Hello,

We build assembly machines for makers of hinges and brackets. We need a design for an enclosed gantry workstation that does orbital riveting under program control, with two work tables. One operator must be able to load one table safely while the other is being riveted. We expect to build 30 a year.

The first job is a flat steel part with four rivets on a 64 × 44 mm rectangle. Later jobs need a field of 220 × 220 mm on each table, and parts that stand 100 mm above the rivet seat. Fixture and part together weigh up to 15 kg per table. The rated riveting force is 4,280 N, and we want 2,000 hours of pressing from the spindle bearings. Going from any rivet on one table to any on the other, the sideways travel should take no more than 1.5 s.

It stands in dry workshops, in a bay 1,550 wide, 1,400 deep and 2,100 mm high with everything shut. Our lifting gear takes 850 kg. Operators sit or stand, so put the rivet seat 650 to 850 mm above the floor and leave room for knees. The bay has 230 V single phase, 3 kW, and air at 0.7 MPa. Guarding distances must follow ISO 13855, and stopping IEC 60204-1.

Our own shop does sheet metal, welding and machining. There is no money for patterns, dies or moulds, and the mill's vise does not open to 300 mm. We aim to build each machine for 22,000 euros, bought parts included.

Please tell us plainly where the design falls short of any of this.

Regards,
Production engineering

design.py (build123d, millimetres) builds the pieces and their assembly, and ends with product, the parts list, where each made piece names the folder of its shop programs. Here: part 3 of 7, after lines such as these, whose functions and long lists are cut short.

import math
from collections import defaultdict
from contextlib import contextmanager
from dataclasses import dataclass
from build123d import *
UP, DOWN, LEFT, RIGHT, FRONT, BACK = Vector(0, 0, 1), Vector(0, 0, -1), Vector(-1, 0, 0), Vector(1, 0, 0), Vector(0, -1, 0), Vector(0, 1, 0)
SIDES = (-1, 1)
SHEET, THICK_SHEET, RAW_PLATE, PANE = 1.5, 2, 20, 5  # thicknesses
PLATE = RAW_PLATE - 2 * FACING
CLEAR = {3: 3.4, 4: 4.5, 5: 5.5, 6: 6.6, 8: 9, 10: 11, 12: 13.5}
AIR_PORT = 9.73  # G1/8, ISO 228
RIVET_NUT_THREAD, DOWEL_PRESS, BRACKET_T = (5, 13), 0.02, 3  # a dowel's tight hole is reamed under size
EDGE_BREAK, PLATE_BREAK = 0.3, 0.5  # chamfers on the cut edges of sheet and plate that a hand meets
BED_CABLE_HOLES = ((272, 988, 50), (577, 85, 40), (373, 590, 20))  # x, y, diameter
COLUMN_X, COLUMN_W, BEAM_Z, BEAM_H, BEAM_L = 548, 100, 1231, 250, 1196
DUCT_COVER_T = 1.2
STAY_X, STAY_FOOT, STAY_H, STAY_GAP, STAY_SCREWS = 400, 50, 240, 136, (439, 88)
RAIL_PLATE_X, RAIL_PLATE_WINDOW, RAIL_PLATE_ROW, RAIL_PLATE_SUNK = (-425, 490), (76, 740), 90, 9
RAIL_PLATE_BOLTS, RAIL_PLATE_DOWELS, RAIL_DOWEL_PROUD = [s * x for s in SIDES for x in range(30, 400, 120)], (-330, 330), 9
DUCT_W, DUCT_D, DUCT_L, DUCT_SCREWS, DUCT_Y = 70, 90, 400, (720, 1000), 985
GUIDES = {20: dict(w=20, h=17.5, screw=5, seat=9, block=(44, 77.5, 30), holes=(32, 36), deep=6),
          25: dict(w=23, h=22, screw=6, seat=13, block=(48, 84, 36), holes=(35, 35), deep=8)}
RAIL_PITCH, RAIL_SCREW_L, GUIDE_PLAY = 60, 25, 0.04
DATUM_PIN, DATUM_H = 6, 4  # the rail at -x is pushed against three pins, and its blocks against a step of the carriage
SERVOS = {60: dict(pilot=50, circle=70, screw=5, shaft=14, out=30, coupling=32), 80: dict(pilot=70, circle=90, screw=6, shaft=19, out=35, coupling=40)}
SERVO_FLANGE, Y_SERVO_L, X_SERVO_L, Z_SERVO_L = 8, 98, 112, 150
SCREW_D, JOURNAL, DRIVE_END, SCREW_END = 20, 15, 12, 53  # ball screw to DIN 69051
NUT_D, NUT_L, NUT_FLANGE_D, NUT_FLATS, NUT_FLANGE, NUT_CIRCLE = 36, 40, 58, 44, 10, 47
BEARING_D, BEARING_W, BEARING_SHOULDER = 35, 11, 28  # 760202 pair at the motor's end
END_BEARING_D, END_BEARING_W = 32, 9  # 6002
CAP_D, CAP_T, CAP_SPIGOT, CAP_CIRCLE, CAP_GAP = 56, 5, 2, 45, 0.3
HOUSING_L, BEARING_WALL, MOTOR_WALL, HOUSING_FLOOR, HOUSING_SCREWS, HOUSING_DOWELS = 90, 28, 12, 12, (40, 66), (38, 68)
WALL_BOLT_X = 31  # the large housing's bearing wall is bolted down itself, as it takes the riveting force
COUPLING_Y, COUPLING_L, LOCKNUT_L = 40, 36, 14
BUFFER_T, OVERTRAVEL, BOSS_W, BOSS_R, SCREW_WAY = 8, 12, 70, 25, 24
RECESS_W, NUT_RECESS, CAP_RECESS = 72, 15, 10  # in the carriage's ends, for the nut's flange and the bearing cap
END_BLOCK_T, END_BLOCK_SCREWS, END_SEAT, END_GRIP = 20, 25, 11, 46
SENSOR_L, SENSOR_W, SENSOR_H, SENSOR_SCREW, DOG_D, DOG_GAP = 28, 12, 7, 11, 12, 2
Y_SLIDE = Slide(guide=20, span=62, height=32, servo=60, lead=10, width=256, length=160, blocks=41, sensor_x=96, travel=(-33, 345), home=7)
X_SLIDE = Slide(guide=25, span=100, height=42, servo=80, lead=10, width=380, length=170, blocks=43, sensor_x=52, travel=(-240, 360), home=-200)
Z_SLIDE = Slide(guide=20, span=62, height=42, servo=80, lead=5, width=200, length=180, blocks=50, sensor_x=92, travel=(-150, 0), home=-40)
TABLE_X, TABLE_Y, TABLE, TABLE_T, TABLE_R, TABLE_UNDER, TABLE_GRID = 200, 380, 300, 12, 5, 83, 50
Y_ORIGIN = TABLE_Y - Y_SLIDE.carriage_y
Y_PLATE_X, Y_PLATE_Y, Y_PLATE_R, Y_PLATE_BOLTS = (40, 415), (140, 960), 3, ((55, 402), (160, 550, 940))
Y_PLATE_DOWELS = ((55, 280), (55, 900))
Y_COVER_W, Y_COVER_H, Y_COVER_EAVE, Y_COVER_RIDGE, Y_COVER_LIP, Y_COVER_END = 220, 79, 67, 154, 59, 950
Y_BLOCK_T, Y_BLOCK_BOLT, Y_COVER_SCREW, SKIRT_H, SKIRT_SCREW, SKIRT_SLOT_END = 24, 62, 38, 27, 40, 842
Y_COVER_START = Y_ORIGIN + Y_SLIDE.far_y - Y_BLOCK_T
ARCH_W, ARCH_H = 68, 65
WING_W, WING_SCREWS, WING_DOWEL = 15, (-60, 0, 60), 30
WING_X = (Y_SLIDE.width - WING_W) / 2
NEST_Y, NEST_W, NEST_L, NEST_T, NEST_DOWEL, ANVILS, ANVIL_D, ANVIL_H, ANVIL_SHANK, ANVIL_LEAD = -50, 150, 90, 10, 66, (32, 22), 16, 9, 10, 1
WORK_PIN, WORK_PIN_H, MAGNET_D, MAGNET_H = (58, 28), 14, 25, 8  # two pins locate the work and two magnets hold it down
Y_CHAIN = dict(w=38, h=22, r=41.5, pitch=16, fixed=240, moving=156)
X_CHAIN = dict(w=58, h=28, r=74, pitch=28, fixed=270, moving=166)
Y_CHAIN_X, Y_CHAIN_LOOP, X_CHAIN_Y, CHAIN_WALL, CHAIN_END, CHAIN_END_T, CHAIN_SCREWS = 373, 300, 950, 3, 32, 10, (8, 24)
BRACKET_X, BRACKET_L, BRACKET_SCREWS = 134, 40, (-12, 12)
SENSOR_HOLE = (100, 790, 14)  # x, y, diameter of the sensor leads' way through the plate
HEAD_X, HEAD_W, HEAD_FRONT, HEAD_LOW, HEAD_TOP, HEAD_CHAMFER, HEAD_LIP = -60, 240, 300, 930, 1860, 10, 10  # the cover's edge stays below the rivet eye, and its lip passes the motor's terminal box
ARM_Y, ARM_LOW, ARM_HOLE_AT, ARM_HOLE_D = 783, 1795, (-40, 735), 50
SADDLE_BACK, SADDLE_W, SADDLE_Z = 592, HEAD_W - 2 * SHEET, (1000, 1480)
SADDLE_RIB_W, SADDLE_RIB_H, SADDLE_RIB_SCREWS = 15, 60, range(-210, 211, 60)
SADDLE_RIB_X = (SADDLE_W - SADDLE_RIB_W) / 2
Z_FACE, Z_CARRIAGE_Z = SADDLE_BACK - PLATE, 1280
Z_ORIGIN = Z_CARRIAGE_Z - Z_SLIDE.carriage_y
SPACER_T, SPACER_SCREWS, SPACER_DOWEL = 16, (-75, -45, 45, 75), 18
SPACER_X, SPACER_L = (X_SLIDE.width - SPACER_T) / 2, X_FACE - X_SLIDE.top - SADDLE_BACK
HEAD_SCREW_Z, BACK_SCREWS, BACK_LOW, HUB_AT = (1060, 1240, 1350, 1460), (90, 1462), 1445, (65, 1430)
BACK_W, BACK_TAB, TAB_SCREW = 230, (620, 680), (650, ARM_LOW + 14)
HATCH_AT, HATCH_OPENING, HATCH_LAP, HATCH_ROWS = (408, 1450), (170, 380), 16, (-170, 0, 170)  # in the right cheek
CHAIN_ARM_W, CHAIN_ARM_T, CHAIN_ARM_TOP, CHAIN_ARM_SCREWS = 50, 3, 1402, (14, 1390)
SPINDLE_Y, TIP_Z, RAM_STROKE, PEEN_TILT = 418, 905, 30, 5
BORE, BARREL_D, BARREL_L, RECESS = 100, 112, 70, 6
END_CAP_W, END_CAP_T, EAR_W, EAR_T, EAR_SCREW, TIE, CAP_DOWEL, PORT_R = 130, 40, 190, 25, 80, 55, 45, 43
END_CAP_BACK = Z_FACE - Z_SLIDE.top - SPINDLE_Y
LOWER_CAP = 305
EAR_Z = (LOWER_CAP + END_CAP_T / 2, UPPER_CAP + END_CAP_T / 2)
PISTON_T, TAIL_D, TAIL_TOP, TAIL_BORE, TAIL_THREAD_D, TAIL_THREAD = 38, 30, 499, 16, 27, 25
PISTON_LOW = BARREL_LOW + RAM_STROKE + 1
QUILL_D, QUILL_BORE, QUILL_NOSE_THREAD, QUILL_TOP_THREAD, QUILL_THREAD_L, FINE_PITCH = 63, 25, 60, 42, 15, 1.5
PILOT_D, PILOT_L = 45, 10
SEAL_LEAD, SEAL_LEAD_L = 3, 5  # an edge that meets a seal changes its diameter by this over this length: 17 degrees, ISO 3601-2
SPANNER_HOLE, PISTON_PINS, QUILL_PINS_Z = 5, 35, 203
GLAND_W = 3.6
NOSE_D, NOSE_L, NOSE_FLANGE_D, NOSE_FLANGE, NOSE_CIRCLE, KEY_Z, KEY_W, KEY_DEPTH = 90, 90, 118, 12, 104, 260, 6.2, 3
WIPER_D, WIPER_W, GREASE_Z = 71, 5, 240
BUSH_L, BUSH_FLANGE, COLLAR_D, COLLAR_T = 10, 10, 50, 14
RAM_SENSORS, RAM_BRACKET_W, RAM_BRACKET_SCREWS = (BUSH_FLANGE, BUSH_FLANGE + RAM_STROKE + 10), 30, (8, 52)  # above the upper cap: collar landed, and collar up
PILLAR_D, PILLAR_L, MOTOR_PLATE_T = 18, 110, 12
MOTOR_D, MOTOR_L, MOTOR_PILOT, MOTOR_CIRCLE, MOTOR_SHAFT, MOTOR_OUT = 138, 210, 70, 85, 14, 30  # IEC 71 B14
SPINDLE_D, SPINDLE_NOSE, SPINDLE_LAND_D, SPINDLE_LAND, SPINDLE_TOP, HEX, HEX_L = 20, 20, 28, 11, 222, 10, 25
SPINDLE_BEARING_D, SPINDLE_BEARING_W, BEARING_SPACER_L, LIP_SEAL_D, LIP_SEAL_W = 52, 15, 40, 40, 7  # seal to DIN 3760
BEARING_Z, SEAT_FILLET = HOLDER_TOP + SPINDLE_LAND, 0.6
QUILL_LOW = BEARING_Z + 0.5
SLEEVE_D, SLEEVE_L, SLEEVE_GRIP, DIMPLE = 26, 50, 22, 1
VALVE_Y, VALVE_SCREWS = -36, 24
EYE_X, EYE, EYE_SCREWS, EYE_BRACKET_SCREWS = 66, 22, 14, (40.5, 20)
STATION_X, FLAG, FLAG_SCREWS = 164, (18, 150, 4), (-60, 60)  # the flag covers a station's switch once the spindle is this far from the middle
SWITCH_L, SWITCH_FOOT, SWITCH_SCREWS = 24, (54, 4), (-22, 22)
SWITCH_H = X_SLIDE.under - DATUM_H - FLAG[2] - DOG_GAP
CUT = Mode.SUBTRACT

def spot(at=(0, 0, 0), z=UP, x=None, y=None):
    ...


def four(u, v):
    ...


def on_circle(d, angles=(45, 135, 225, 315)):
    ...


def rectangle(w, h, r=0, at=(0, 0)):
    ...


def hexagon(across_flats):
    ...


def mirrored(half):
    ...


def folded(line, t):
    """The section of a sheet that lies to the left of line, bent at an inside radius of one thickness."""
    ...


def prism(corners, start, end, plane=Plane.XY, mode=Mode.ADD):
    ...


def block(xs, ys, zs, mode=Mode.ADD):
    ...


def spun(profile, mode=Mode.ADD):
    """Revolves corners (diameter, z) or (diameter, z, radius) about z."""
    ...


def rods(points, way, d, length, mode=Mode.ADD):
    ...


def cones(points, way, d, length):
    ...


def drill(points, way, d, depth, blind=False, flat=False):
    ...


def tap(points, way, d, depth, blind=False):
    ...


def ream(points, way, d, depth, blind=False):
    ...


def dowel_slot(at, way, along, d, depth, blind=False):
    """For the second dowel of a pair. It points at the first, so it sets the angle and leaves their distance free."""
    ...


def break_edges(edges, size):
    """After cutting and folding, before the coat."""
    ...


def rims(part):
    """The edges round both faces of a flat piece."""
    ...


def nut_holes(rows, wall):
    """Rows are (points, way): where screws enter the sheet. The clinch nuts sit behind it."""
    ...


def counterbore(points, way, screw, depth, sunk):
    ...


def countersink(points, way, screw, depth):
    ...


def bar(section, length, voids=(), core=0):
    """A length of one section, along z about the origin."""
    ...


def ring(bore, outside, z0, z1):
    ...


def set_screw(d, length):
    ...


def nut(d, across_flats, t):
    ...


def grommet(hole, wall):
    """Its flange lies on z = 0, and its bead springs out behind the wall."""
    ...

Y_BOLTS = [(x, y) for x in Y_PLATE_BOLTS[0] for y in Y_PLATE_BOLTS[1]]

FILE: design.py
def drag_chain(w, h, r, pitch, fixed, moving):
    """The loop's centre is the origin; the lower run ends at x = fixed and the upper at x = moving."""
    def band(half):
        return [(fixed, -r - half), (fixed, half - r), (half - r, half - r, r - half), (half - r, r - half, r - half), (moving, r - half), (moving, r + half), (-r - half, r + half, r + half), (-r - half, -r - half, r + half)]
    inside, bends = w - 2 * CHAIN_WALL, round(math.pi * r / pitch)
    links = [Pos(x, 0, z) for z, end in ((-r, fixed), (r, moving)) for x in range(pitch // 2, int(end - CHAIN_END), pitch)]
    links += [Rot(0, -180 * (k + 0.5) / bends, 0) * Pos(0, 0, r) for k in range(bends)]
    with BuildPart() as part:
        prism(band(h / 2), -w / 2, w / 2, Plane.XZ)
        prism(band(h / 2 - CHAIN_WALL), -inside / 2, inside / 2, Plane.XZ, CUT)
        with Locations(*links):
            Box(0.4 * pitch, inside, h + 2, mode=CUT)
        with Locations(*[link * Pos(0, s * w / 2, 0) for link in links for s in SIDES]):
            Box(1.5, 2, h + 2, mode=CUT)
        block((fixed - CHAIN_END, fixed), (-inside / 2, inside / 2), (-r, h - r), CUT)
        drill([(fixed - x, 0, -r - h / 2) for x in CHAIN_SCREWS], UP, CLEAR[4], CHAIN_WALL)
    return part.part


def chain_end(w, h, r, pitch, fixed, moving):
    """The moving end bracket."""
    top = r + h / 2
    with BuildPart() as part:
        prism(mirrored([(w / 2 + 0.1, top), (w / 2 + 0.1, r - h / 4), (w / 2 + 2, r - h / 4), (w / 2 + 2, top + CHAIN_END_T, 2)]), moving - CHAIN_END, moving, Plane.YZ)
        tap([(moving - x, 0, top + CHAIN_END_T) for x in CHAIN_SCREWS], DOWN, 4, CHAIN_END_T)
    return part.part


def make_x_chain_end():
    return chain_end(**X_CHAIN)


def make_y_chain_end():
    return chain_end(**Y_CHAIN)


def make_x_drag_chain():
    return drag_chain(**X_CHAIN)


def make_y_drag_chain():
    return drag_chain(**Y_CHAIN)


DUCT_Z = sum(DUCT_SCREWS) / 2


def make_cable_duct():
    half = DUCT_W / 2
    with BuildPart() as part:
        bar(mirrored([(half, 0), (half, DUCT_D - 3), (half + 0.5, DUCT_D - 3), (half + 0.5, DUCT_D), (half - 2, DUCT_D), (half - 2, 2)]), DUCT_L)
        drill([(0, 2, z - DUCT_Z) for z in DUCT_SCREWS], FRONT, CLEAR[5], 2)
    return part.part


def make_duct_cover():
    half = DUCT_W / 2
    with BuildPart() as part:
        bar(mirrored([(half + 0.6, 0), (half + 0.6, -3), (half + 0.05, -3), (half + 0.05, -4), (half + 1, -7), (half + 1.8, -7), (half + 1.8, DUCT_COVER_T)]), DUCT_L)
    return part.part


# What the four slides share


def rail_section(size, play=0):
    w, h = GUIDES[size]["w"] / 2 + play, GUIDES[size]["h"] + play
    return mirrored([(w, 0), (w, 0.3 * h), (w - 3, 0.3 * h + 2), (w - 3, 0.75 * h - 2 - 2 * play), (w, 0.75 * h - 2 * play), (w, h)])


def rail_holes(slide):
    count = int((slide.rail - 20) // RAIL_PITCH) + 1
    return [(k - (count - 1) / 2) * RAIL_PITCH for k in range(count)]


def guide_rail(slide):
    g = GUIDES[slide.guide]
    with BuildPart() as part:
        prism(rail_section(slide.guide), -slide.rail / 2, slide.rail / 2, Plane.XZ)
        counterbore([(0, y, g["h"]) for y in rail_holes(slide)], DOWN, g["screw"], g["h"], g["h"] - g["seat"])
    return part.part


def make_y_rail():
    return guide_rail(Y_SLIDE)


def make_x_rail():
    return guide_rail(X_SLIDE)


def make_z_rail():
    return guide_rail(Z_SLIDE)


def block_holes(size):
    return four(*(h / 2 for h in GUIDES[size]["holes"]))


def guide_block(size):
    g = GUIDES[size]
    w, length, h = g["block"]
    with BuildPart() as part:
        block((-w / 2, w / 2), (13 - length / 2, length / 2 - 13), (5, h))
        block((0.5 - w / 2, w / 2 - 0.5), (-length / 2, length / 2), (5, h - 1))
        prism(rail_section(size, GUIDE_PLAY), -length / 2, length / 2, Plane.XZ, CUT)
        tap([(x, y, h) for x, y in block_holes(size)], DOWN, g["screw"], g["deep"])
    return part.part


def make_small_guide_block():
    return guide_block(20)


def make_large_guide_block():
    return guide_block(25)


def ball_screw(slide):
    far, seat = slide.far_y - 0.5, CAP_SPIGOT + 2 * BEARING_W
    with BuildPart() as part:
        spun([(0, far - END_BEARING_W), (JOURNAL - 1, far - END_BEARING_W), (JOURNAL, far - END_BEARING_W + 0.5), (JOURNAL, far), (SCREW_D, far), (SCREW_D, CAP_SPIGOT), (JOURNAL, CAP_SPIGOT),
              (JOURNAL, seat + LOCKNUT_L + 1), (DRIVE_END, seat + LOCKNUT_L + 1), (DRIVE_END, SCREW_END - 0.5), (DRIVE_END - 1, SCREW_END), (0, SCREW_END)])
    return part.part


def make_y_ball_screw():
    return ball_screw(Y_SLIDE)


def make_x_ball_screw():
    return ball_screw(X_SLIDE)


def make_z_ball_screw():
    return ball_screw(Z_SLIDE)


NUT_SCREWS = on_circle(NUT_CIRCLE, (0, 45, 135, 180, 225, 315))


def make_ball_nut():
    with BuildPart() as part:
        spun([(SCREW_D + 0.1, -NUT_FLANGE), (NUT_FLANGE_D, -NUT_FLANGE), (NUT_FLANGE_D, 0), (NUT_D - 0.04, 0), (NUT_D - 0.04, NUT_L - 1), (NUT_D - 2, NUT_L), (SCREW_D + 0.1, NUT_L)])
        for s in SIDES:
            block((-NUT_FLANGE_D, NUT_FLANGE_D), (s * NUT_FLATS / 2, s * NUT_FLANGE_D), (-NUT_FLANGE, 0), CUT)
        drill([(x, y, 0) for x, y in NUT_SCREWS], DOWN, CLEAR[6], NUT_FLANGE)
    return part.part


def make_buffer():
    return ring(SCREW_WAY + 1, NUT_D, 0, BUFFER_T)


def inner_ring(bore, outside, width, r=0.3):
    race = bore + 0.32 * (outside - bore)
    with BuildPart() as part:
        spun([(bore, 0, r), (race, 0), (race, 0.3 * width), (race - 2, width / 2), (race, 0.7 * width), (race, width), (bore, width, r)])
    return part.part


def outer_ring(bore, outside, width):
    race = bore + 0.32 * (outside - bore) + 0.06
    with BuildPart() as part:
        spun([(race + 4, 0), (outside, 0, 0.3), (outside, width, 0.3), (race + 4, width), (race, 0.7 * width), (race - 2, width / 2), (race, 0.3 * width)])
    return part.part


def make_screw_bearing_inner():
    return inner_ring(JOURNAL, BEARING_D, BEARING_W)


def make_screw_bearing_outer():
    return outer_ring(JOURNAL, BEARING_D, BEARING_W)


def make_end_bearing_inner():
    return inner_ring(JOURNAL, END_BEARING_D, END_BEARING_W)


def make_end_bearing_outer():
    return outer_ring(JOURNAL, END_BEARING_D, END_BEARING_W)


def locknut(d, length):
    with BuildPart() as part:
        spun([(d, 0), (d + 5, 0), (d + 5, length - 8), (d + 10, length - 8), (d + 10, length), (d, length)])
        with Locations((0, 0, length - 4)), PolarLocations(d / 2 + 5, 4):
            Box(4, 4, 8, mode=CUT)
    return part.part


def make_screw_locknut():
    return locknut(JOURNAL, LOCKNUT_L)


def make_bearing_cap():
    """Its flange stands clear of the housing, so that the spigot clamps the outer rings."""
    with BuildPart() as part:
        spun([(BEARING_SHOULDER, -CAP_SPIGOT), (BEARING_D - 0.7, -CAP_SPIGOT), (BEARING_D - 0.1, 0.3 - CAP_SPIGOT), (BEARING_D - 0.1, CAP_GAP), (CAP_D, CAP_GAP), (CAP_D, CAP_T - 0.5), (CAP_D - 1, CAP_T), (BEARING_SHOULDER, CAP_T)])
        tap([(x, y, CAP_T) for x, y in on_circle(CAP_CIRCLE)], DOWN, 4, CAP_T)
    return part.part


def housing_screws(slide):
    return [(s * (slide.servo / 2 - 8), y) for s in SIDES for y in HOUSING_SCREWS]


def wall_bolts(slide):
    return [(s * WALL_BOLT_X, BEARING_WALL / 2) for s in SIDES if slide.servo > 60]


def stepped_bore(at, way, steps):
    """Bores (diameter, depth) on one axis, the mouth chamfered."""
    for d, depth in steps:
        rods([at], way, d, depth, CUT)
    with Locations(spot(at, way)):
        Cone(steps[0][0] / 2 + 0.5, steps[0][0] / 2, 0.5, align=(Align.CENTER, Align.CENTER, Align.MIN), mode=CUT)


def housing_size(slide):
    return slide.servo + 4, slide.height + slide.servo / 2


def drive_housing(slide):
    """A U with the bearing seat in one wall, the motor's pilot in the other and the coupling between."""
    servo, (w, h), z = SERVOS[slide.servo], housing_size(slide), slide.height
    with BuildPart() as part:
        block((-w / 2, w / 2), (0, HOUSING_L), (0, h))
        block((-w / 2, w / 2), (BEARING_WALL, HOUSING_L - MOTOR_WALL), (HOUSING_FLOOR, h), CUT)
        stepped_bore((0, 0, z), BACK, [(BEARING_D, CAP_SPIGOT + 2 * BEARING_W), (BEARING_SHOULDER, BEARING_WALL)])
        stepped_bore((0, HOUSING_L, z), FRONT, [(servo["pilot"], 4), (servo["coupling"] + 4, MOTOR_WALL)])
        drill([(x, 0, z + v) for x, v in on_circle(CAP_CIRCLE)], BACK, CLEAR[4], BEARING_WALL)
        tap([(x, HOUSING_L, z + v) for x, v in on_circle(servo["circle"]) if z + v > HOUSING_FLOOR + 6], FRONT, servo["screw"], MOTOR_WALL)
        tap([(x, HOUSING_L, z + v) for x, v in on_circle(servo["circle"]) if z + v < HOUSING_FLOOR + 6], FRONT, servo["screw"], MOTOR_WALL - 2, blind=True)
        drill([(x, y, HOUSING_FLOOR) for x, y in housing_screws(slide)], DOWN, CLEAR[6], HOUSING_FLOOR)
        ream([(0, HOUSING_DOWELS[0], HOUSING_FLOOR)], DOWN, 6, HOUSING_FLOOR)
        dowel_slot((0, HOUSING_DOWELS[1], 0), UP, BACK, 6, HOUSING_FLOOR)
        if wall_bolts(slide):
            counterbore(level(wall_bolts(slide), h), DOWN, 8, h, h - END_GRIP)
    return part.part


def make_small_drive_housing():
    return drive_housing(Y_SLIDE)


def make_large_drive_housing():
    return drive_housing(X_SLIDE)


END_BLOCK_H = X_SLIDE.height + BOSS_R - 1


def make_end_block():
    with BuildPart() as part:
        block((-BOSS_W / 2, BOSS_W / 2), (-END_BLOCK_T, 0), (0, END_BLOCK_H))
        stepped_bore((0, 0, X_SLIDE.height), FRONT, [(END_BEARING_D, END_SEAT)])
        counterbore([(s * END_BLOCK_SCREWS, -END_BLOCK_T / 2, END_BLOCK_H) for s in SIDES], DOWN, 8, END_BLOCK_H, END_BLOCK_H - END_GRIP)
    return part.part


def coupling(size):
    servo = SERVOS[size]
    d, mid = servo["coupling"], COUPLING_L / 2
    with BuildPart() as part:
        spun([(DRIVE_END, 0), (d, 0), (d, mid - 3), (d - 6, mid - 3), (d - 6, mid + 3), (d, mid + 3), (d, COUPLING_L), (servo["shaft"], COUPLING_L), (servo["shaft"], mid - 4), (DRIVE_END, mid - 4)])
        for z in (0, mid + 4):
            block((0, d), (-0.5, 0.5), (z, z + mid - 4), CUT)
    return part.part


def make_small_coupling():
    return coupling(60)


def make_large_coupling():
    return coupling(80)


def servo_plugs(size, length):
    """Where the power and encoder leads leave the case."""
    return (size / 2 + 14, 0, length - 38), (size / 2 + 14, 0, length - 13)


def servo_case(size, length):
    """The flange on z = 0, the encoder at the far end, the plugs toward +x."""
    servo = SERVOS[size]
    holes = on_circle(servo["circle"])
    with BuildPart() as part:
        prism(rectangle(size, size, 4), 0, length - 24)
        prism(rectangle(size - 4, size - 4, 10), length - 24, length)
        rods([(0, 0, 0)], DOWN, servo["pilot"] - 0.03, 3)
        for x, y in holes:
            prism(rectangle(26, 26, 6, (x + math.copysign(7, x), y + math.copysign(7, y))), SERVO_FLANGE, length, mode=CUT)
        for x, _, z in servo_plugs(size, length):
            block((size / 2 - 3, x), (-9, 9), (z - 8, z + 8))
        drill([(x, y, 0) for x, y in holes], UP, CLEAR[servo["screw"]], SERVO_FLANGE)
        spun([(0, -3), (servo["shaft"] + 0.06, -3), (servo["shaft"] + 0.06, 12), (size / 2 + 1, 12), (size / 2 + 1, 56), (servo["shaft"] + 0.06, 56), (servo["shaft"] + 0.06, 70), (0, 70)], CUT)
    return part.part


def servo_rotor(size):
    d, out = SERVOS[size]["shaft"], SERVOS[size]["out"]
    with BuildPart() as part:
        spun([(0, -out), (d - 1, -out), (d, 0.5 - out), (d, 12.05), (size / 2, 12.05), (size / 2, 55.95), (d, 55.95), (d, 69), (0, 69)])
    return part.part


def make_y_servo():
    return servo_case(60, Y_SERVO_L)


def make_x_servo():
    return servo_case(80, X_SERVO_L)


def make_z_servo():
    return servo_case(80, Z_SERVO_L)


def make_sensor():
    """Its face is over the origin; the lead leaves toward +y."""
    with BuildPart() as part:
        prism(rectangle(SENSOR_W, SENSOR_L, 1, (0, (SENSOR_L - SENSOR_W) / 2)), 0, SENSOR_H)
        drill([(0, SENSOR_SCREW, 0)], UP, CLEAR[3], SENSOR_H)
        drill([(0, SENSOR_SCREW, SENSOR_H)], DOWN, 6.4, 3)
    return part.part


def dog(slide):
    length = slide.under - SENSOR_H - DOG_GAP
    with BuildPart() as part:
        spun([(0, -length), (DOG_D, -length), (DOG_D, -0.5), (DOG_D - 1, 0), (0, 0)])
        tap([(0, 0, 0)], DOWN, 5, 12, blind=True)
    return part.part


def make_short_dog():
    return dog(Y_SLIDE)


def make_long_dog():
    return dog(X_SLIDE)


def carriage_screws(slide):
    return [(u + x, v + y) for u, v in four(slide.span, slide.blocks) for x, y in block_holes(slide.guide)]


def carriage_grip(slide):
    """The metal under the heads of the block screws, and the screws' length."""
    deep = GUIDES[slide.guide]["deep"] - 1
    length = 5 * ((slide.top - slide.under - 7 + deep) // 5)
    return length - deep, int(length)


def carriage(slide):
    """A T: the plate rides on the four blocks, and the boss under it holds the ball nut."""
    half, thick, sunk = slide.length / 2, slide.top - slide.under, slide.top - slide.under - carriage_grip(slide)[0]
    nut_y, buffer_y, low = NUT_RECESS - half, half - CAP_RECESS, slide.height - BOSS_R
    block((-slide.width / 2, slide.width / 2), (-half, half), (slide.under, slide.top))
    block((-BOSS_W / 2, BOSS_W / 2), (-half, half), (low, slide.under))
    block((slide.datum_x, -BOSS_W / 2), (-half, half), (slide.under - DATUM_H, slide.under))
    for ys in ((-half, nut_y), (buffer_y, half)):
        block((-RECESS_W / 2, RECESS_W / 2), ys, (low, slide.top), CUT)
    stepped_bore((0, nut_y, slide.height), BACK, [(NUT_D, NUT_L + 2)])
    drill([(0, buffer_y, slide.height)], FRONT, SCREW_WAY, buffer_y - nut_y - NUT_L - 2)
    tap([(x, nut_y, slide.height + z) for x, z in NUT_SCREWS], BACK, 6, 12, blind=True)
    counterbore([(x, y, slide.top) for x, y in carriage_screws(slide)], DOWN, GUIDES[slide.guide]["screw"], thick, sunk)
    counterbore([(s * slide.sensor_x, 0, slide.top) for s in SIDES], DOWN, 5, thick + DATUM_H, thick - 20)


def make_y_carriage():
    with BuildPart() as part:
        carriage(Y_SLIDE)
        tap([(s * WING_X, y, Y_SLIDE.top) for s in SIDES for y in WING_SCREWS], DOWN, 6, Y_SLIDE.top - Y_SLIDE.under)
        ream([(s * WING_X, WING_DOWEL, Y_SLIDE.top) for s in SIDES], DOWN, 6 - DOWEL_PRESS, 12, blind=True)
    return part.part


def make_x_carriage():
    thick = X_SLIDE.top - X_SLIDE.under
    with BuildPart() as part:
        carriage(X_SLIDE)
        tap([(s * SPACER_X, y, X_SLIDE.top) for s in SIDES for y in SPACER_SCREWS], DOWN, 8, thick)
        ream([(s * SPACER_X, SPACER_DOWEL, X_SLIDE.top) for s in SIDES], DOWN, 6 - DOWEL_PRESS, 10, blind=True)
        tap([(BEAM_Z - CHAIN_ARM_SCREWS[1], s * CHAIN_ARM_SCREWS[0], X_SLIDE.under) for s in SIDES], UP, 5, 12, blind=True)
        tap([(-X_SLIDE.sensor_x, y, X_SLIDE.under - DATUM_H) for y in FLAG_SCREWS], UP, 4, 8, blind=True)
    return part.part


def make_z_carriage():
    thick = Z_SLIDE.top - Z_SLIDE.under
    with BuildPart() as part:
        carriage(Z_SLIDE)
        tap([(s * EAR_SCREW, TIP_Z + z - Z_CARRIAGE_Z, Z_SLIDE.top) for s in SIDES for z in EAR_Z], DOWN, 10, thick)
        ream([(s * CAP_DOWEL, TIP_Z + EAR_Z[0] - Z_CARRIAGE_Z, Z_SLIDE.top) for s in SIDES], DOWN, 8 - DOWEL_PRESS, 12, blind=True)
    return part.part


def slide_holes(slide, end_screws, datum_sides=(1,)):
    """The holes in the plate that a slide is built on, whose face is z = 0."""
    tap([(s * slide.span, slide.rail_y + y, 0) for s in SIDES for y in rail_holes(slide)], DOWN, GUIDES[slide.guide]["screw"], PLATE)
    tap([(x, y, 0) for x, y in housing_screws(slide)], DOWN, 6, PLATE)
    ream([(0, y, 0) for y in HOUSING_DOWELS], DOWN, 6 - DOWEL_PRESS, PLATE)
    ream([(s * x, y, 0) for s in datum_sides for x, y in slide.datum_pins], DOWN, DATUM_PIN - DOWEL_PRESS, PLATE)
    tap(level(end_screws + wall_bolts(slide), 0), DOWN, 8, PLATE)
    tap([(slide.sensor_x, y + SENSOR_SCREW, 0) for y in slide.sensor_ys], DOWN, 3, PLATE)


def end_block_screws(slide):
    return [(s * END_BLOCK_SCREWS, slide.far_y - END_BLOCK_T / 2) for s in SIDES]


# Tables
Y_BLOCK_YS = (Y_SLIDE.far_y - Y_BLOCK_T / 2, Y_COVER_END - Y_ORIGIN - Y_BLOCK_T / 2)
Y_BLOCK_H = Y_COVER_H - SHEET
Y_BLOCK_BOLTS = [(s * Y_BLOCK_BOLT, y) for y in Y_BLOCK_YS for s in SIDES]


def make_y_plate():
    """Drawn for the right-hand slide; turned over, it serves the left."""
    def at(x, y):
        return x - TABLE_X, y - Y_ORIGIN, 0
    with BuildPart() as part:
        prism(rectangle(Y_PLATE_X[1] - Y_PLATE_X[0], Y_PLATE_Y[1] - Y_PLATE_Y[0], Y_PLATE_R, at(sum(Y_PLATE_X) / 2, sum(Y_PLATE_Y) / 2)), -PLATE, 0)
        break_edges(rims(part), PLATE_BREAK)
        slide_holes(Y_SLIDE, Y_BLOCK_BOLTS, SIDES)
        drill([at(x, y) for x, y in Y_BOLTS], DOWN, CLEAR[8], PLATE)
        ream([at(*Y_PLATE_DOWELS[1])], DOWN, 8, PLATE)
        dowel_slot(at(*Y_PLATE_DOWELS[0]), DOWN, BACK, 8, PLATE)
        tap([at(Y_CHAIN_X, Y_CHAIN_LOOP + Y_CHAIN["fixed"] - y) for y in CHAIN_SCREWS], DOWN, 4, PLATE)
        drill([at(*BED_CABLE_HOLES[2][:2])], DOWN, BED_CABLE_HOLES[2][2], PLATE)
        drill([at(TABLE_X + SENSOR_HOLE[0], SENSOR_HOLE[1])], DOWN, SENSOR_HOLE[2], PLATE)
    return part.part


def y_block_outline():
    half, slope = Y_COVER_W / 2 - SHEET, math.atan2(Y_COVER_H - Y_COVER_EAVE, (Y_COVER_W - Y_COVER_RIDGE) / 2)
    eave, ridge = Y_COVER_EAVE - SHEET * math.tan(math.pi / 4 - slope / 2) - 0.2, Y_COVER_RIDGE / 2 - SHEET * math.tan(slope / 2) - 0.6
    return mirrored([(half, 0), (half, eave, 3), (ridge, Y_BLOCK_H, 3)])


def y_block(corners):
    prism(corners, -Y_BLOCK_T / 2, Y_BLOCK_T / 2, Plane.XZ)
    counterbore([(s * Y_BLOCK_BOLT, 0, Y_BLOCK_H) for s in SIDES], DOWN, 8, Y_BLOCK_H, Y_BLOCK_H - END_GRIP)
    tap([(s * Y_COVER_SCREW, 0, Y_BLOCK_H) for s in SIDES], DOWN, 4, 8, blind=True)
    for s in SIDES:
        tap([(s * (Y_COVER_W / 2 - SHEET), 0, SKIRT_SCREW)], LEFT * s, 4, 8, blind=True)


def make_y_front_block():
    with BuildPart() as part:
        y_block(y_block_outline())
        stepped_bore((0, Y_BLOCK_T / 2, Y_SLIDE.height), FRONT, [(END_BEARING_D, END_SEAT)])
    return part.part


def arch_outline():
    return y_block_outline() + mirrored([(-ARCH_W / 2, 0), (-ARCH_W / 2, ARCH_H, 7)])


def make_y_rear_arch():
    with BuildPart() as part:
        y_block(arch_outline())
    return part.part


def make_y_cover():
    half = [(Y_COVER_W / 2, Y_COVER_LIP), (Y_COVER_W / 2, Y_COVER_EAVE), (Y_COVER_RIDGE / 2, Y_COVER_H)]
    with BuildPart() as part:
        prism(folded(mirrored(half), SHEET), Y_ORIGIN - Y_COVER_END, Y_ORIGIN - Y_COVER_START, Plane.XZ)
        drill([(s * Y_COVER_SCREW, y, Y_COVER_H) for s in SIDES for y in Y_BLOCK_YS], DOWN, CLEAR[4], SHEET)
    return part.part


def make_y_skirt():
    start, end, slot, top = Y_COVER_START - Y_ORIGIN, Y_COVER_END - Y_ORIGIN, SKIRT_SLOT_END - Y_ORIGIN, Y_COVER_LIP - 0.5
    with BuildPart() as part:
        prism([(start, 0), (end, 0), (end, top), (slot, top), (slot, SKIRT_H, 2), (start + Y_BLOCK_T, SKIRT_H, 2), (start + Y_BLOCK_T, top), (start, top)], 0, SHEET)
        drill([(y, SKIRT_SCREW, 0) for y in Y_BLOCK_YS], UP, CLEAR[4], SHEET)
    return part.part


WING_H = TABLE_UNDER - Y_SLIDE.top


def make_wing():
    with BuildPart() as part:
        bar(rectangle(WING_W, WING_H), Y_SLIDE.length)
        drill([(0, WING_H / 2, z) for z in WING_SCREWS], FRONT, CLEAR[6], WING_H)
        ream([(0, WING_H / 2, WING_DOWEL)], FRONT, 6, WING_H)
    return part.part


BRACKET_Y = Y_CHAIN_LOOP + Y_CHAIN["moving"] - CHAIN_END / 2 - TABLE_Y
NEST_SCREWS = [(s * TABLE_GRID, 0) for s in SIDES]
WORK_PINS, MAGNETS = [[(s * WORK_PIN[0], s * t * WORK_PIN[1]) for s in SIDES] for t in (1, -1)]


def make_table():
    with BuildPart() as part:
        prism(rectangle(TABLE, TABLE, TABLE_R), 0, TABLE_T)
        tap([(i * TABLE_GRID, k * TABLE_GRID, TABLE_T) for i in range(-2, 3) for k in range(-2, 3)], DOWN, 8, TABLE_T)
        countersink([(s * WING_X, y, TABLE_T) for s in SIDES for y in WING_SCREWS], DOWN, 6, TABLE_T)
        ream([(s * WING_X, WING_DOWEL, TABLE_T) for s in SIDES], DOWN, 6, TABLE_T)
        ream([(s * NEST_DOWEL, NEST_Y, TABLE_T) for s in SIDES], DOWN, 8 - DOWEL_PRESS, TABLE_T)
        tap([(s * BRACKET_X, BRACKET_Y + y, TABLE_T) for s in SIDES for y in BRACKET_SCREWS], DOWN, 4, TABLE_T)
    return part.part


CHAIN_RISE = 2 * Y_CHAIN["r"] + Y_CHAIN["h"] + CHAIN_END_T - TABLE_UNDER - TABLE_T


def make_chain_bracket():
    step, end = TABLE / 2 + 1, Y_CHAIN_X - TABLE_X
    with BuildPart() as part:
        prism(folded([(BRACKET_X - 7, 0), (step, 0), (step, CHAIN_RISE), (end + 14, CHAIN_RISE)], BRACKET_T), -BRACKET_L / 2, BRACKET_L / 2, Plane.XZ)
        drill([(BRACKET_X, y, BRACKET_T) for y in BRACKET_SCREWS], DOWN, CLEAR[4], BRACKET_T)
        drill([(end, CHAIN_END / 2 - y, CHAIN_RISE + BRACKET_T) for y in CHAIN_SCREWS], DOWN, CLEAR[4], BRACKET_T)
    return part.part


def make_nest():
    """The part sensor lies between the anvils, 2 mm under the work."""
    with BuildPart() as part:
        prism(rectangle(NEST_W, NEST_L, TABLE_R), 0, NEST_T)
        countersink([(x, y, NEST_T) for x, y in NEST_SCREWS], DOWN, 8, NEST_T)
        ream([(-NEST_DOWEL, 0, NEST_T)], DOWN, 8, NEST_T)
        dowel_slot((NEST_DOWEL, 0, NEST_T), DOWN, RIGHT, 8, NEST_T)
        tap([(s * SENSOR_SCREW, 0, NEST_T) for s in SIDES], DOWN, 3, NEST_T)
        tap(level(MAGNETS, NEST_T), DOWN, 5, NEST_T)
        ream(level(WORK_PINS, NEST_T), DOWN, 6 - DOWEL_PRESS, NEST_T)
        ream([(x, y, NEST_T) for x, y in four(*ANVILS)], DOWN, ANVIL_SHANK, NEST_T)
        cones(level(four(*ANVILS), NEST_T), DOWN, ANVIL_SHANK + 2 * ANVIL_LEAD, ANVIL_SHANK / 2 + ANVIL_LEAD)
    return part.part


def make_anvil():
    """The rivet's head lies in its cup."""
    shank = ANVIL_SHANK + 0.03
    with BuildPart() as part:
        spun([(0, 1 - NEST_T), (shank - 1, 1 - NEST_T), (shank, 1.5 - NEST_T), (shank, 0, 0.6), (ANVIL_D, 0), (ANVIL_D, ANVIL_H - 0.5), (ANVIL_D - 1, ANVIL_H), (8, ANVIL_H), (0, ANVIL_H - 2.4)])
    return part.part


def make_work_magnet():
    with BuildPart() as part:
        spun([(0, 0), (MAGNET_D, 0, 1), (MAGNET_D, MAGNET_H), (0, MAGNET_H)])
        countersink([(0, 0, MAGNET_H)], DOWN, 5, MAGNET_H)
    return part.part


# X and Z
X_ORIGIN = HEAD_X - X_SLIDE.carriage_y
RAIL_PLATE_SCREWS = [(s * RAIL_PLATE_ROW, x - X_ORIGIN) for s in SIDES for x in RAIL_PLATE_BOLTS]
SADDLE_SCREWS = [(x, BEAM_Z + s * SPACER_X - Z_ORIGIN) for s in SIDES for x in SPACER_SCREWS]
RAIL_PLATE_PINS = [(RAIL_PLATE_ROW, x - X_ORIGIN) for x in RAIL_PLATE_DOWELS]
SADDLE_DOWELS = [(SPACER_DOWEL, BEAM_Z + s * SPACER_X - Z_ORIGIN) for s in SIDES]
SADDLE_MIDDLE = sum(SADDLE_Z) / 2 - Z_ORIGIN
RIB_SCREWS = [(s * SADDLE_RIB_X, SADDLE_MIDDLE + y) for s in SIDES for y in SADDLE_RIB_SCREWS]
HUB_SCREWS = (-28, 28)
STATION_SWITCHES = [(-X_SLIDE.sensor_x, s * (STATION_X + FLAG[1] / 2) - X_ORIGIN) for s in SIDES]
STATION_SCREWS = [(x, y + v) for x, y in STATION_SWITCHES for v in SWITCH_SCREWS]


def make_rail_plate():
    """It lies on the milled pads of the beam. Its dowel slot lies across the ram, so both dowels bear the riveting force."""
    with BuildPart() as part:
        prism(rectangle(BEAM_H, RAIL_PLATE_X[1] - RAIL_PLATE_X[0], 3, (0, sum(RAIL_PLATE_X) / 2 - X_ORIGIN)), -PLATE, 0)
        prism(rectangle(*RAIL_PLATE_WINDOW, 20, (0, X_SLIDE.rail_y)), -PLATE, 0, mode=CUT)
        slide_holes(X_SLIDE, end_block_screws(X_SLIDE))
        counterbore([(x, y, 0) for x, y in RAIL_PLATE_SCREWS], DOWN, 8, PLATE, RAIL_PLATE_SUNK)
        ream([(*RAIL_PLATE_PINS[1], 0)], DOWN, 6, PLATE)
        dowel_slot((*RAIL_PLATE_PINS[0], -PLATE), UP, BACK, 6, RAIL_DOWEL_PROUD + 1, blind=True)
        tap([(s * STAY_SCREWS[1], STAY_SCREWS[0] - X_ORIGIN, 0) for s in SIDES], DOWN, 5, PLATE)
        tap(level(STATION_SCREWS, 0), DOWN, 3, PLATE)
    return part.part


def make_station_switch():
    """Its face is over the origin; the lead leaves toward +y."""
    with BuildPart() as part:
        prism(rectangle(SENSOR_W, SWITCH_FOOT[0], 1), 0, SWITCH_FOOT[1])
        prism(rectangle(SENSOR_W, SWITCH_L, 1), 0, SWITCH_H)
        drill([(0, y, 0) for y in SWITCH_SCREWS], UP, CLEAR[3], SWITCH_FOOT[1])
    return part.part


def make_station_flag():
    w, length, t = FLAG
    with BuildPart() as part:
        prism(rectangle(w, length, 2), 0, t)
        countersink([(0, y, t) for y in FLAG_SCREWS], DOWN, 4, t)
    return part.part


def make_saddle_spacer():
    with BuildPart() as part:
        bar(rectangle(SPACER_T, SPACER_L), X_SLIDE.length)
        drill([(0, SPACER_L / 2, z) for z in SPACER_SCREWS], FRONT, CLEAR[8], SPACER_L)
        ream([(0, SPACER_L / 2, SPACER_DOWEL)], FRONT, 6 - DOWEL_PRESS, 10, blind=True)
        ream([(0, -SPACER_L / 2, SPACER_DOWEL)], BACK, 6, 10, blind=True)
    return part.part


def make_saddle():
    with BuildPart() as part:
        prism(rectangle(SADDLE_W, SADDLE_Z[1] - SADDLE_Z[0], 3, (0, SADDLE_MIDDLE)), -PLATE, 0)
        slide_holes(Z_SLIDE, end_block_screws(Z_SLIDE))
        counterbore([(x, y, 0) for x, y in SADDLE_SCREWS], DOWN, 8, PLATE, 9)
        ream(level(SADDLE_DOWELS, 0), DOWN, 6, PLATE)
        tap(level(RIB_SCREWS, 0), DOWN, 6, PLATE)
        tap([(s * BACK_SCREWS[0], BACK_SCREWS[1] - Z_ORIGIN, 0) for s in SIDES], DOWN, 5, PLATE)
        tap([(HUB_AT[0], HUB_AT[1] + z - Z_ORIGIN, 0) for z in HUB_SCREWS], DOWN, 4, PLATE)
        for s in SIDES:
            tap([(s * SADDLE_W / 2, z - Z_ORIGIN, -PLATE / 2) for z in HEAD_SCREW_Z], LEFT * s, 4, 10, blind=True)
    return part.part


def make_saddle_rib():
    """The two ribs make a channel of the saddle."""
    with BuildPart() as part:
        bar(rectangle(SADDLE_RIB_W, SADDLE_RIB_H), SADDLE_Z[1] - SADDLE_Z[0])
        drill([(0, SADDLE_RIB_H / 2, z) for z in SADDLE_RIB_SCREWS], FRONT, CLEAR[6], SADDLE_RIB_H)
    return part.part


def make_sensor_hub():
    with BuildPart() as part:
        prism(rectangle(26, 68, 4), 0, 6)
        prism(rectangle(26, 44, 3), 6, 22)
        drill([(0, y, 0) for y in HUB_SCREWS], UP, CLEAR[4], 6)
    return part.part


HEAD_EDGE = [(ARM_Y, ARM_LOW + 3), (ARM_Y, HEAD_TOP), (HEAD_FRONT, HEAD_TOP), (HEAD_FRONT, HEAD_LOW + HEAD_CHAMFER), (HEAD_FRONT + HEAD_CHAMFER, HEAD_LOW), (HEAD_FRONT + HEAD_CHAMFER + HEAD_LIP, HEAD_LOW)]


HATCH_SCREWS = [(HATCH_AT[0] + s * (HATCH_OPENING[0] + HATCH_LAP) / 2, HATCH_AT[1] + z, SHEET) for s in SIDES for z in HATCH_ROWS]

BACK_NUTS = [([(s * SADDLE_W / 2, *TAB_SCREW)], LEFT * s) for s in SIDES]


def cheek():
    """Its x and y are the machine's y and z."""
    prism([(ARM_Y, ARM_LOW), *[(*p, 2 * SHEET) for p in HEAD_EDGE[1:-1]], (SADDLE_BACK, HEAD_LOW), (SADDLE_BACK, ARM_LOW, 2)], 0, SHEET)
    drill([(SADDLE_BACK - PLATE / 2, z, 0) for z in HEAD_SCREW_Z], UP, CLEAR[4], SHEET)
    drill([(*TAB_SCREW, 0)], UP, CLEAR[5], SHEET)


def make_head_cheek():
    with BuildPart() as part:
        cheek()
    return part.part


def make_hatch_cheek():
    """The stop collar, its sensors, the flow controls and the valve are reached through its opening."""
    with BuildPart() as part:
        cheek()
        prism(rectangle(*HATCH_OPENING, 10, HATCH_AT), 0, SHEET, mode=CUT)
        nut_holes([(HATCH_SCREWS, DOWN)], SHEET)
    return part.part


def make_head_hatch():
    with BuildPart() as part:
        prism(rectangle(*(size + 2 * HATCH_LAP for size in HATCH_OPENING), 8, HATCH_AT), 0, SHEET)
        drill(HATCH_SCREWS, DOWN, CLEAR[4], SHEET)
    return part.part


def make_head_cover():
    with BuildPart() as part:
        prism(folded(HEAD_EDGE, SHEET), -SADDLE_W / 2, SADDLE_W / 2, Plane.YZ)
    return part.part


def make_head_back():
    """Its two tabs hang it on the cheeks; the gaps at its sides let the motors' heat out."""
    tab_top = TAB_SCREW[1] + 10
    with BuildPart() as part:
        prism(folded([(ARM_Y - 3, ARM_LOW + SHEET), (SADDLE_BACK, ARM_LOW + SHEET), (SADDLE_BACK, BACK_LOW)], SHEET), -BACK_W / 2, BACK_W / 2, Plane.YZ)
        prism(folded(mirrored([(-SADDLE_W / 2, tab_top), (-SADDLE_W / 2, ARM_LOW)]), SHEET), -BACK_TAB[1], -BACK_TAB[0], Plane.XZ)
        nut_holes(BACK_NUTS, SHEET)
        drill([(s * BACK_SCREWS[0], SADDLE_BACK + SHEET, BACK_SCREWS[1]) for s in SIDES], FRONT, CLEAR[5], SHEET)
        drill([(*ARM_HOLE_AT, ARM_LOW)], UP, ARM_HOLE_D, SHEET)
    return part.part


def make_arm_grommet():
    return grommet(ARM_HOLE_D, SHEET)


# Riveting head. z runs up the spindle's axis; each piece stands on its own z = 0.
END_CAP_OUTLINE = mirrored([(END_CAP_W / 2, -END_CAP_W / 2, 6), (END_CAP_W / 2, END_CAP_BACK - EAR_T, 7), (EAR_W / 2, END_CAP_BACK - EAR_T, 2), (EAR_W / 2, END_CAP_BACK, 2)])
QUILL_GLAND, TAIL_GLAND = QUILL_D + 5, TAIL_D + 5
RAM_BRACKET_HOLES = [(s * RAM_BRACKET_SCREWS[0], RAM_BRACKET_SCREWS[1]) for s in SIDES]


def end_cap(inner, way):
    """What both cylinder caps have: the ears, the barrel's recess on the face at z = inner, and an air port that opens into it."""
    mid = END_CAP_T / 2
    prism(END_CAP_OUTLINE, 0, END_CAP_T)
    stepped_bore((0, 0, inner), way, [(BARREL_D, RECESS)])
    drill([(s * EAR_SCREW, END_CAP_BACK, mid) for s in SIDES], FRONT, CLEAR[10], EAR_T)
    drill([Vector(PORT_R, 0, inner) + way * RECESS], way, 6, mid - RECESS + 4, blind=True)
    drill([(END_CAP_W / 2, 0, mid)], LEFT, 5, END_CAP_W / 2 - PORT_R, blind=True)
    tap([(END_CAP_W / 2, 0, mid)], LEFT, AIR_PORT, 8, blind=True)


def make_lower_cap():
    """Its dowel slot lies across the ram, so both dowels bear the riveting force."""
    with BuildPart() as part:
        end_cap(END_CAP_T, DOWN)
        stepped_bore((0, 0, 0), UP, [(QUILL_GLAND, 2 * GLAND_W), (QUILL_D + 0.5, END_CAP_T - RECESS)])
        counterbore([(x, y, 0) for x, y in four(TIE, TIE)], UP, 8, END_CAP_T, 6)
        tap([(x, y, 0) for x, y in on_circle(NOSE_CIRCLE)], UP, 6, 15, blind=True)
        ream([(-CAP_DOWEL, END_CAP_BACK, END_CAP_T / 2)], FRONT, 8, 12, blind=True)
        dowel_slot((CAP_DOWEL, END_CAP_BACK, END_CAP_T / 2), FRONT, RIGHT, 8, 12, blind=True)
    return part.part


def make_upper_cap():
    with BuildPart() as part:
        end_cap(0, UP)
        stepped_bore((0, 0, END_CAP_T), DOWN, [(TAIL_GLAND, BUSH_L + GLAND_W), (TAIL_D + 1, END_CAP_T - RECESS)])
        tap([(x, y, END_CAP_T) for x, y in four(TIE, TIE)], DOWN, 8, END_CAP_T)
        tap([(END_CAP_W / 2, VALVE_Y, (END_CAP_T + s * VALVE_SCREWS) / 2) for s in SIDES], LEFT, 4, 10, blind=True)
        tap(level(RAM_BRACKET_HOLES, END_CAP_T), DOWN, 4, 9, blind=True)
    return part.part


# Face seals to ISO 3601-2: each ring lies loose round a spigot of the barrel, and the tie bolts squeeze it by a quarter against the cap.
BARREL_SEAL, BARREL_STEP = (107, 2), 1.5
BARREL_STEP_D = BARREL_SEAL[0] - 0.5


def make_barrel():
    d, top, mouth = BARREL_D - 0.05, BARREL_L, BORE + SEAL_LEAD
    with BuildPart() as part:
        spun([(mouth, 0), (BARREL_STEP_D, 0), (BARREL_STEP_D, BARREL_STEP), (d, BARREL_STEP), (d, top - BARREL_STEP), (BARREL_STEP_D, top - BARREL_STEP), (BARREL_STEP_D, top), (mouth, top), (BORE, top - SEAL_LEAD_L), (BORE, SEAL_LEAD_L)])
    return part.part


PISTON_GROOVE = (PISTON_T - GLAND_W) / 2
RELIEF = 3
QUILL_SPIGOT_L, TAIL_NECK = PILOT_L + QUILL_THREAD_L, TAIL_TOP - PISTON_LOW - TAIL_THREAD - RELIEF


def spanner_holes(d, z):
    """Two in the rim of a round piece, for a hook spanner."""
    for way in (LEFT, RIGHT):
        drill([way * d / 2 + UP * z], -way, SPANNER_HOLE, SPANNER_HOLE, blind=True)


def make_piston():
    """It is centred on the quill's pilot and tightened with a face spanner. The nose alone guides the ram, so piston and tail run with play."""
    d, top, depth, tail, thread = BORE - 0.4, TAIL_TOP - PISTON_LOW, QUILL_SPIGOT_L + RELIEF, TAIL_D - 0.05, TAIL_THREAD_D
    with BuildPart() as part:
        spun([(PILOT_D + 1, 0), (d - 1, 0), (d, 0.5), (d, PISTON_GROOVE), (BORE - 5, PISTON_GROOVE), (BORE - 5, PISTON_GROOVE + GLAND_W), (d, PISTON_GROOVE + GLAND_W), (d, PISTON_T - 0.5), (d - 1, PISTON_T),
              (TAIL_D + 14, PISTON_T), (TAIL_D + 14, PISTON_T + 1), (tail, PISTON_T + 1), (tail, TAIL_NECK - SEAL_LEAD_L), (thread, TAIL_NECK), (thread - 2.4, TAIL_NECK), (thread - 2.4, TAIL_NECK + RELIEF), (thread, TAIL_NECK + RELIEF),
              (thread, top - 1), (thread - 2, top), (TAIL_BORE, top), (TAIL_BORE, depth), (QUILL_TOP_THREAD + 0.5, depth), (QUILL_TOP_THREAD + 0.5, QUILL_SPIGOT_L), (QUILL_TOP_THREAD, QUILL_SPIGOT_L),
              (QUILL_TOP_THREAD, PILOT_L + 0.5), (PILOT_D, PILOT_L + 0.5), (PILOT_D, 0.5)])
        drill([(0, s * PISTON_PINS, PISTON_T) for s in SIDES], DOWN, SPANNER_HOLE, SPANNER_HOLE, blind=True)
    return part.part


BEARING_STACK = 2 * SPINDLE_BEARING_W + BEARING_SPACER_L
QUILL_SHOULDER, QUILL_SEAT, QUILL_ROOM_D = PISTON_LOW - QUILL_LOW, BEARING_Z + BEARING_STACK - QUILL_LOW, SPINDLE_BEARING_D - 10


def make_quill():
    """Its keyway stays between the wiper and the rod seal over the whole stroke."""
    low, high, pilot, neck, top = QUILL_NOSE_THREAD, QUILL_TOP_THREAD, PILOT_D - 0.02, QUILL_SHOULDER + PILOT_L, QUILL_SHOULDER + QUILL_SPIGOT_L
    with BuildPart() as part:
        spun([(SPINDLE_BEARING_D + 0.6, 0), (low - 2, 0), (low, 1), (low, QUILL_THREAD_L), (low - 2.4, QUILL_THREAD_L), (low - 2.4, QUILL_THREAD_L + RELIEF), (QUILL_D - 1.6, QUILL_THREAD_L + RELIEF), (QUILL_D, QUILL_THREAD_L + RELIEF + 2),
              (QUILL_D, QUILL_SHOULDER - SEAL_LEAD_L), (QUILL_D - SEAL_LEAD, QUILL_SHOULDER), (pilot, QUILL_SHOULDER), (pilot, neck - 0.5), (pilot - 1, neck), (high - 2.4, neck), (high - 2.4, neck + RELIEF), (high, neck + RELIEF),
              (high, top - 1), (high - 2, top), (QUILL_BORE, top), (QUILL_BORE, QUILL_SEAT + 14), (QUILL_ROOM_D, QUILL_SEAT + 14), (QUILL_ROOM_D, QUILL_SEAT), (SPINDLE_BEARING_D, QUILL_SEAT), (SPINDLE_BEARING_D, 0.3)])
        prism(rectangle(KEY_W, RAM_STROKE + KEY_W + 4, KEY_W / 2, (0, KEY_Z + RAM_STROKE / 2 - QUILL_LOW)), QUILL_D / 2 - KEY_DEPTH, QUILL_D, Plane.XZ, CUT)
        spanner_holes(QUILL_D, QUILL_PINS_Z - QUILL_LOW)
    return part.part


EYE_BRACKET_HOLES = on_circle(2 * EYE_BRACKET_SCREWS[0], (-EYE_BRACKET_SCREWS[1], EYE_BRACKET_SCREWS[1]))


def make_nose():
    """Guides the quill; its spigot closes the groove of the rod seal. The nipple feeds a grease groove between seal and wiper."""
    bore, top, flange, grease, wall = QUILL_D + 0.05, NOSE_L + GLAND_W, NOSE_L - NOSE_FLANGE, GREASE_Z - LOWER_CAP + NOSE_L, (NOSE_D - QUILL_D) / 2 + 0.5
    with BuildPart() as part:
        spun([(WIPER_D + 1, 0), (NOSE_D - 2, 0), (NOSE_D, 1), (NOSE_D, flange), (NOSE_FLANGE_D - 1, flange), (NOSE_FLANGE_D, flange + 0.5), (NOSE_FLANGE_D, NOSE_L), (QUILL_GLAND - 0.05, NOSE_L), (QUILL_GLAND - 0.05, top - 0.3), (QUILL_GLAND - 0.65, top),
              (bore, top), (bore, grease + 1.5), (bore + 2, grease + 1.5), (bore + 2, grease - 1.5), (bore, grease - 1.5), (bore, WIPER_W + 0.5), (bore + 1, WIPER_W), (WIPER_D, WIPER_W), (WIPER_D, 0.5)])
        drill([(x, y, NOSE_L) for x, y in on_circle(NOSE_CIRCLE)], DOWN, CLEAR[6], NOSE_FLANGE)
        tap([(0, -NOSE_D / 2, KEY_Z - LOWER_CAP + NOSE_L)], BACK, 6, wall)
        tap([(-NOSE_D / 2, 0, grease)], RIGHT, 6, wall)
        tap([(x, y, 0) for x, y in EYE_BRACKET_HOLES], UP, 4, 8, blind=True)
    return part.part


def make_wiper():
    with BuildPart() as part:
        spun([(QUILL_D - 0.2, 0), (QUILL_D + 2, 0), (QUILL_D + 4, 2.5), (WIPER_D - 2, 2.5), (WIPER_D - 2, 0), (WIPER_D + 0.2, 0), (WIPER_D + 0.2, WIPER_W), (QUILL_D + 2, WIPER_W)])
    return part.part


def make_grease_nipple():
    with BuildPart() as part:
        spun([(2, -5.5), (5, -5.5), (6, -5), (6, 0), (4.5, 0), (4.5, 5.5), (6.5, 7.5, 2), (4, 10), (2, 10)])
        prism(hexagon(7), 0, 3.5)
    return part.part


def make_tail_bush():
    """Pressing in closes its bore by about 0.06."""
    d, bore = TAIL_GLAND + 0.08, TAIL_D + 0.4
    with BuildPart() as part:
        spun([(bore, 0), (d - 0.8, 0), (d, 0.4), (d, BUSH_L), (TAIL_GLAND + 9, BUSH_L), (TAIL_GLAND + 9, BUSH_L + BUSH_FLANGE), (bore, BUSH_L + BUSH_FLANGE)])
    return part.part


def make_stop_collar():
    """Sets the height of the finished rivet head, and is the target of both ram sensors."""
    with BuildPart() as part:
        spun([(TAIL_THREAD_D, 0), (COLLAR_D - 1, 0), (COLLAR_D, 0.5), (COLLAR_D, COLLAR_T - 0.5), (COLLAR_D - 1, COLLAR_T), (TAIL_THREAD_D, COLLAR_T)])
        tap([(0, -COLLAR_D / 2, COLLAR_T / 2)], BACK, 5, (COLLAR_D - TAIL_THREAD_D) / 2 + 0.5)
        spanner_holes(COLLAR_D, COLLAR_T / 2)
    return part.part


RAM_BRACKET_Y = COLLAR_D / 2 + DOG_GAP + SENSOR_H


def make_ram_bracket():
    """Stands on the upper cap behind the collar; the sensors are set in its slots."""
    with BuildPart() as part:
        prism(folded([(RAM_BRACKET_Y, RAM_SENSORS[1] + SENSOR_L - SENSOR_W / 2), (RAM_BRACKET_Y, 0), (RAM_BRACKET_SCREWS[1] + 10, 0)], BRACKET_T), -RAM_BRACKET_W / 2, RAM_BRACKET_W / 2, Plane.YZ)
        drill(level(RAM_BRACKET_HOLES, 0), UP, CLEAR[4], BRACKET_T)
        for z in RAM_SENSORS:
            prism(rectangle(CLEAR[3], CLEAR[3] + 6, CLEAR[3] / 2, (0, z + SENSOR_SCREW)), -RAM_BRACKET_Y - BRACKET_T, -RAM_BRACKET_Y, Plane.XZ, CUT)
    return part.part


def make_sensor_nut():
    return nut(3, 5.5, 2.4)


def make_collar_screw():
    return set_screw(5, 10)


def make_pillar():
    with BuildPart() as part:
        spun([(CLEAR[8], 0), (PILLAR_D - 1, 0), (PILLAR_D, 0.5), (PILLAR_D, PILLAR_L - 0.5), (PILLAR_D - 1, PILLAR_L), (CLEAR[8], PILLAR_L)])
    return part.part


def make_motor_plate():
    with BuildPart() as part:
        prism(rectangle(END_CAP_W, END_CAP_W, 6), 0, MOTOR_PLATE_T)
        stepped_bore((0, 0, MOTOR_PLATE_T), DOWN, [(MOTOR_PILOT, MOTOR_PLATE_T)])
        drill([(x, y, MOTOR_PLATE_T) for x, y in four(TIE, TIE)], DOWN, CLEAR[8], MOTOR_PLATE_T)
        drill([(x, y, MOTOR_PLATE_T) for x, y in on_circle(MOTOR_CIRCLE)], DOWN, CLEAR[6], MOTOR_PLATE_T)
    return part.part


MOTOR_BOX = (36, MOTOR_D / 2 + 30, (50, 125))


def make_spindle_motor():
    with BuildPart() as part:
        spun([(0, -2.5), (MOTOR_PILOT - 0.03, -2.5), (MOTOR_PILOT - 0.03, 0), (105, 0), (105, 14), (MOTOR_D - 18, 24), (MOTOR_D - 18, 150), (MOTOR_D, 150), (MOTOR_D, MOTOR_L, 14), (0, MOTOR_L)])
        with Locations((0, 0, 88)), PolarLocations(MOTOR_D / 2 - 6, 20):
            Box(10, 3, 124)
        block((-MOTOR_BOX[0], MOTOR_BOX[0]), (-MOTOR_BOX[1], -45), MOTOR_BOX[2])
        tap([(x, y, 0) for x, y in on_circle(MOTOR_CIRCLE)], UP, 6, 11)
        spun([(0, -3), (MOTOR_SHAFT + 0.06, -3), (MOTOR_SHAFT + 0.06, 40), (66, 40), (66, 120), (MOTOR_SHAFT + 0.06, 120), (MOTOR_SHAFT + 0.06, 160), (0, 160)], CUT)
    return part.part


MOTOR_KEYWAY, KEYWAY_FLOOR = 5, MOTOR_SHAFT / 2 - 3  # DIN 6885; the sleeve's set screw enters it in place of the key


def make_spindle_motor_rotor():
    with BuildPart() as part:
        spun([(0, -MOTOR_OUT), (MOTOR_SHAFT - 1, -MOTOR_OUT), (MOTOR_SHAFT - 0.02, 0.5 - MOTOR_OUT), (MOTOR_SHAFT - 0.02, 40.05), (65, 40.05), (65, 119.95), (MOTOR_SHAFT, 119.95), (MOTOR_SHAFT, 159), (0, 159)])
        prism(rectangle(MOTOR_KEYWAY + 0.02, 22, 2.5, (0, -MOTOR_OUT / 2)), KEYWAY_FLOOR, MOTOR_SHAFT, Plane.XZ, CUT)
    return part.part


SLEEVE_SCREWS = ((SLEEVE_L - SLEEVE_GRIP) / 2, SLEEVE_L - SLEEVE_GRIP / 2)


def make_drive_sleeve():
    with BuildPart() as part:
        spun([(0, 1), (HEX + 0.1, 1), (HEX + 2.1, 0), (SLEEVE_D - 1, 0), (SLEEVE_D, 0.5), (SLEEVE_D, SLEEVE_L - 0.5), (SLEEVE_D - 1, SLEEVE_L), (MOTOR_SHAFT + 0.6, SLEEVE_L), (MOTOR_SHAFT, SLEEVE_L - 0.3), (MOTOR_SHAFT, SLEEVE_L - SLEEVE_GRIP), (0, SLEEVE_L - SLEEVE_GRIP)])
        prism(hexagon(HEX + 0.1), 0, SLEEVE_L - SLEEVE_GRIP, mode=CUT)
        tap([(0, -SLEEVE_D / 2, z) for z in SLEEVE_SCREWS], BACK, 5, (SLEEVE_D - HEX) / 2)
    return part.part
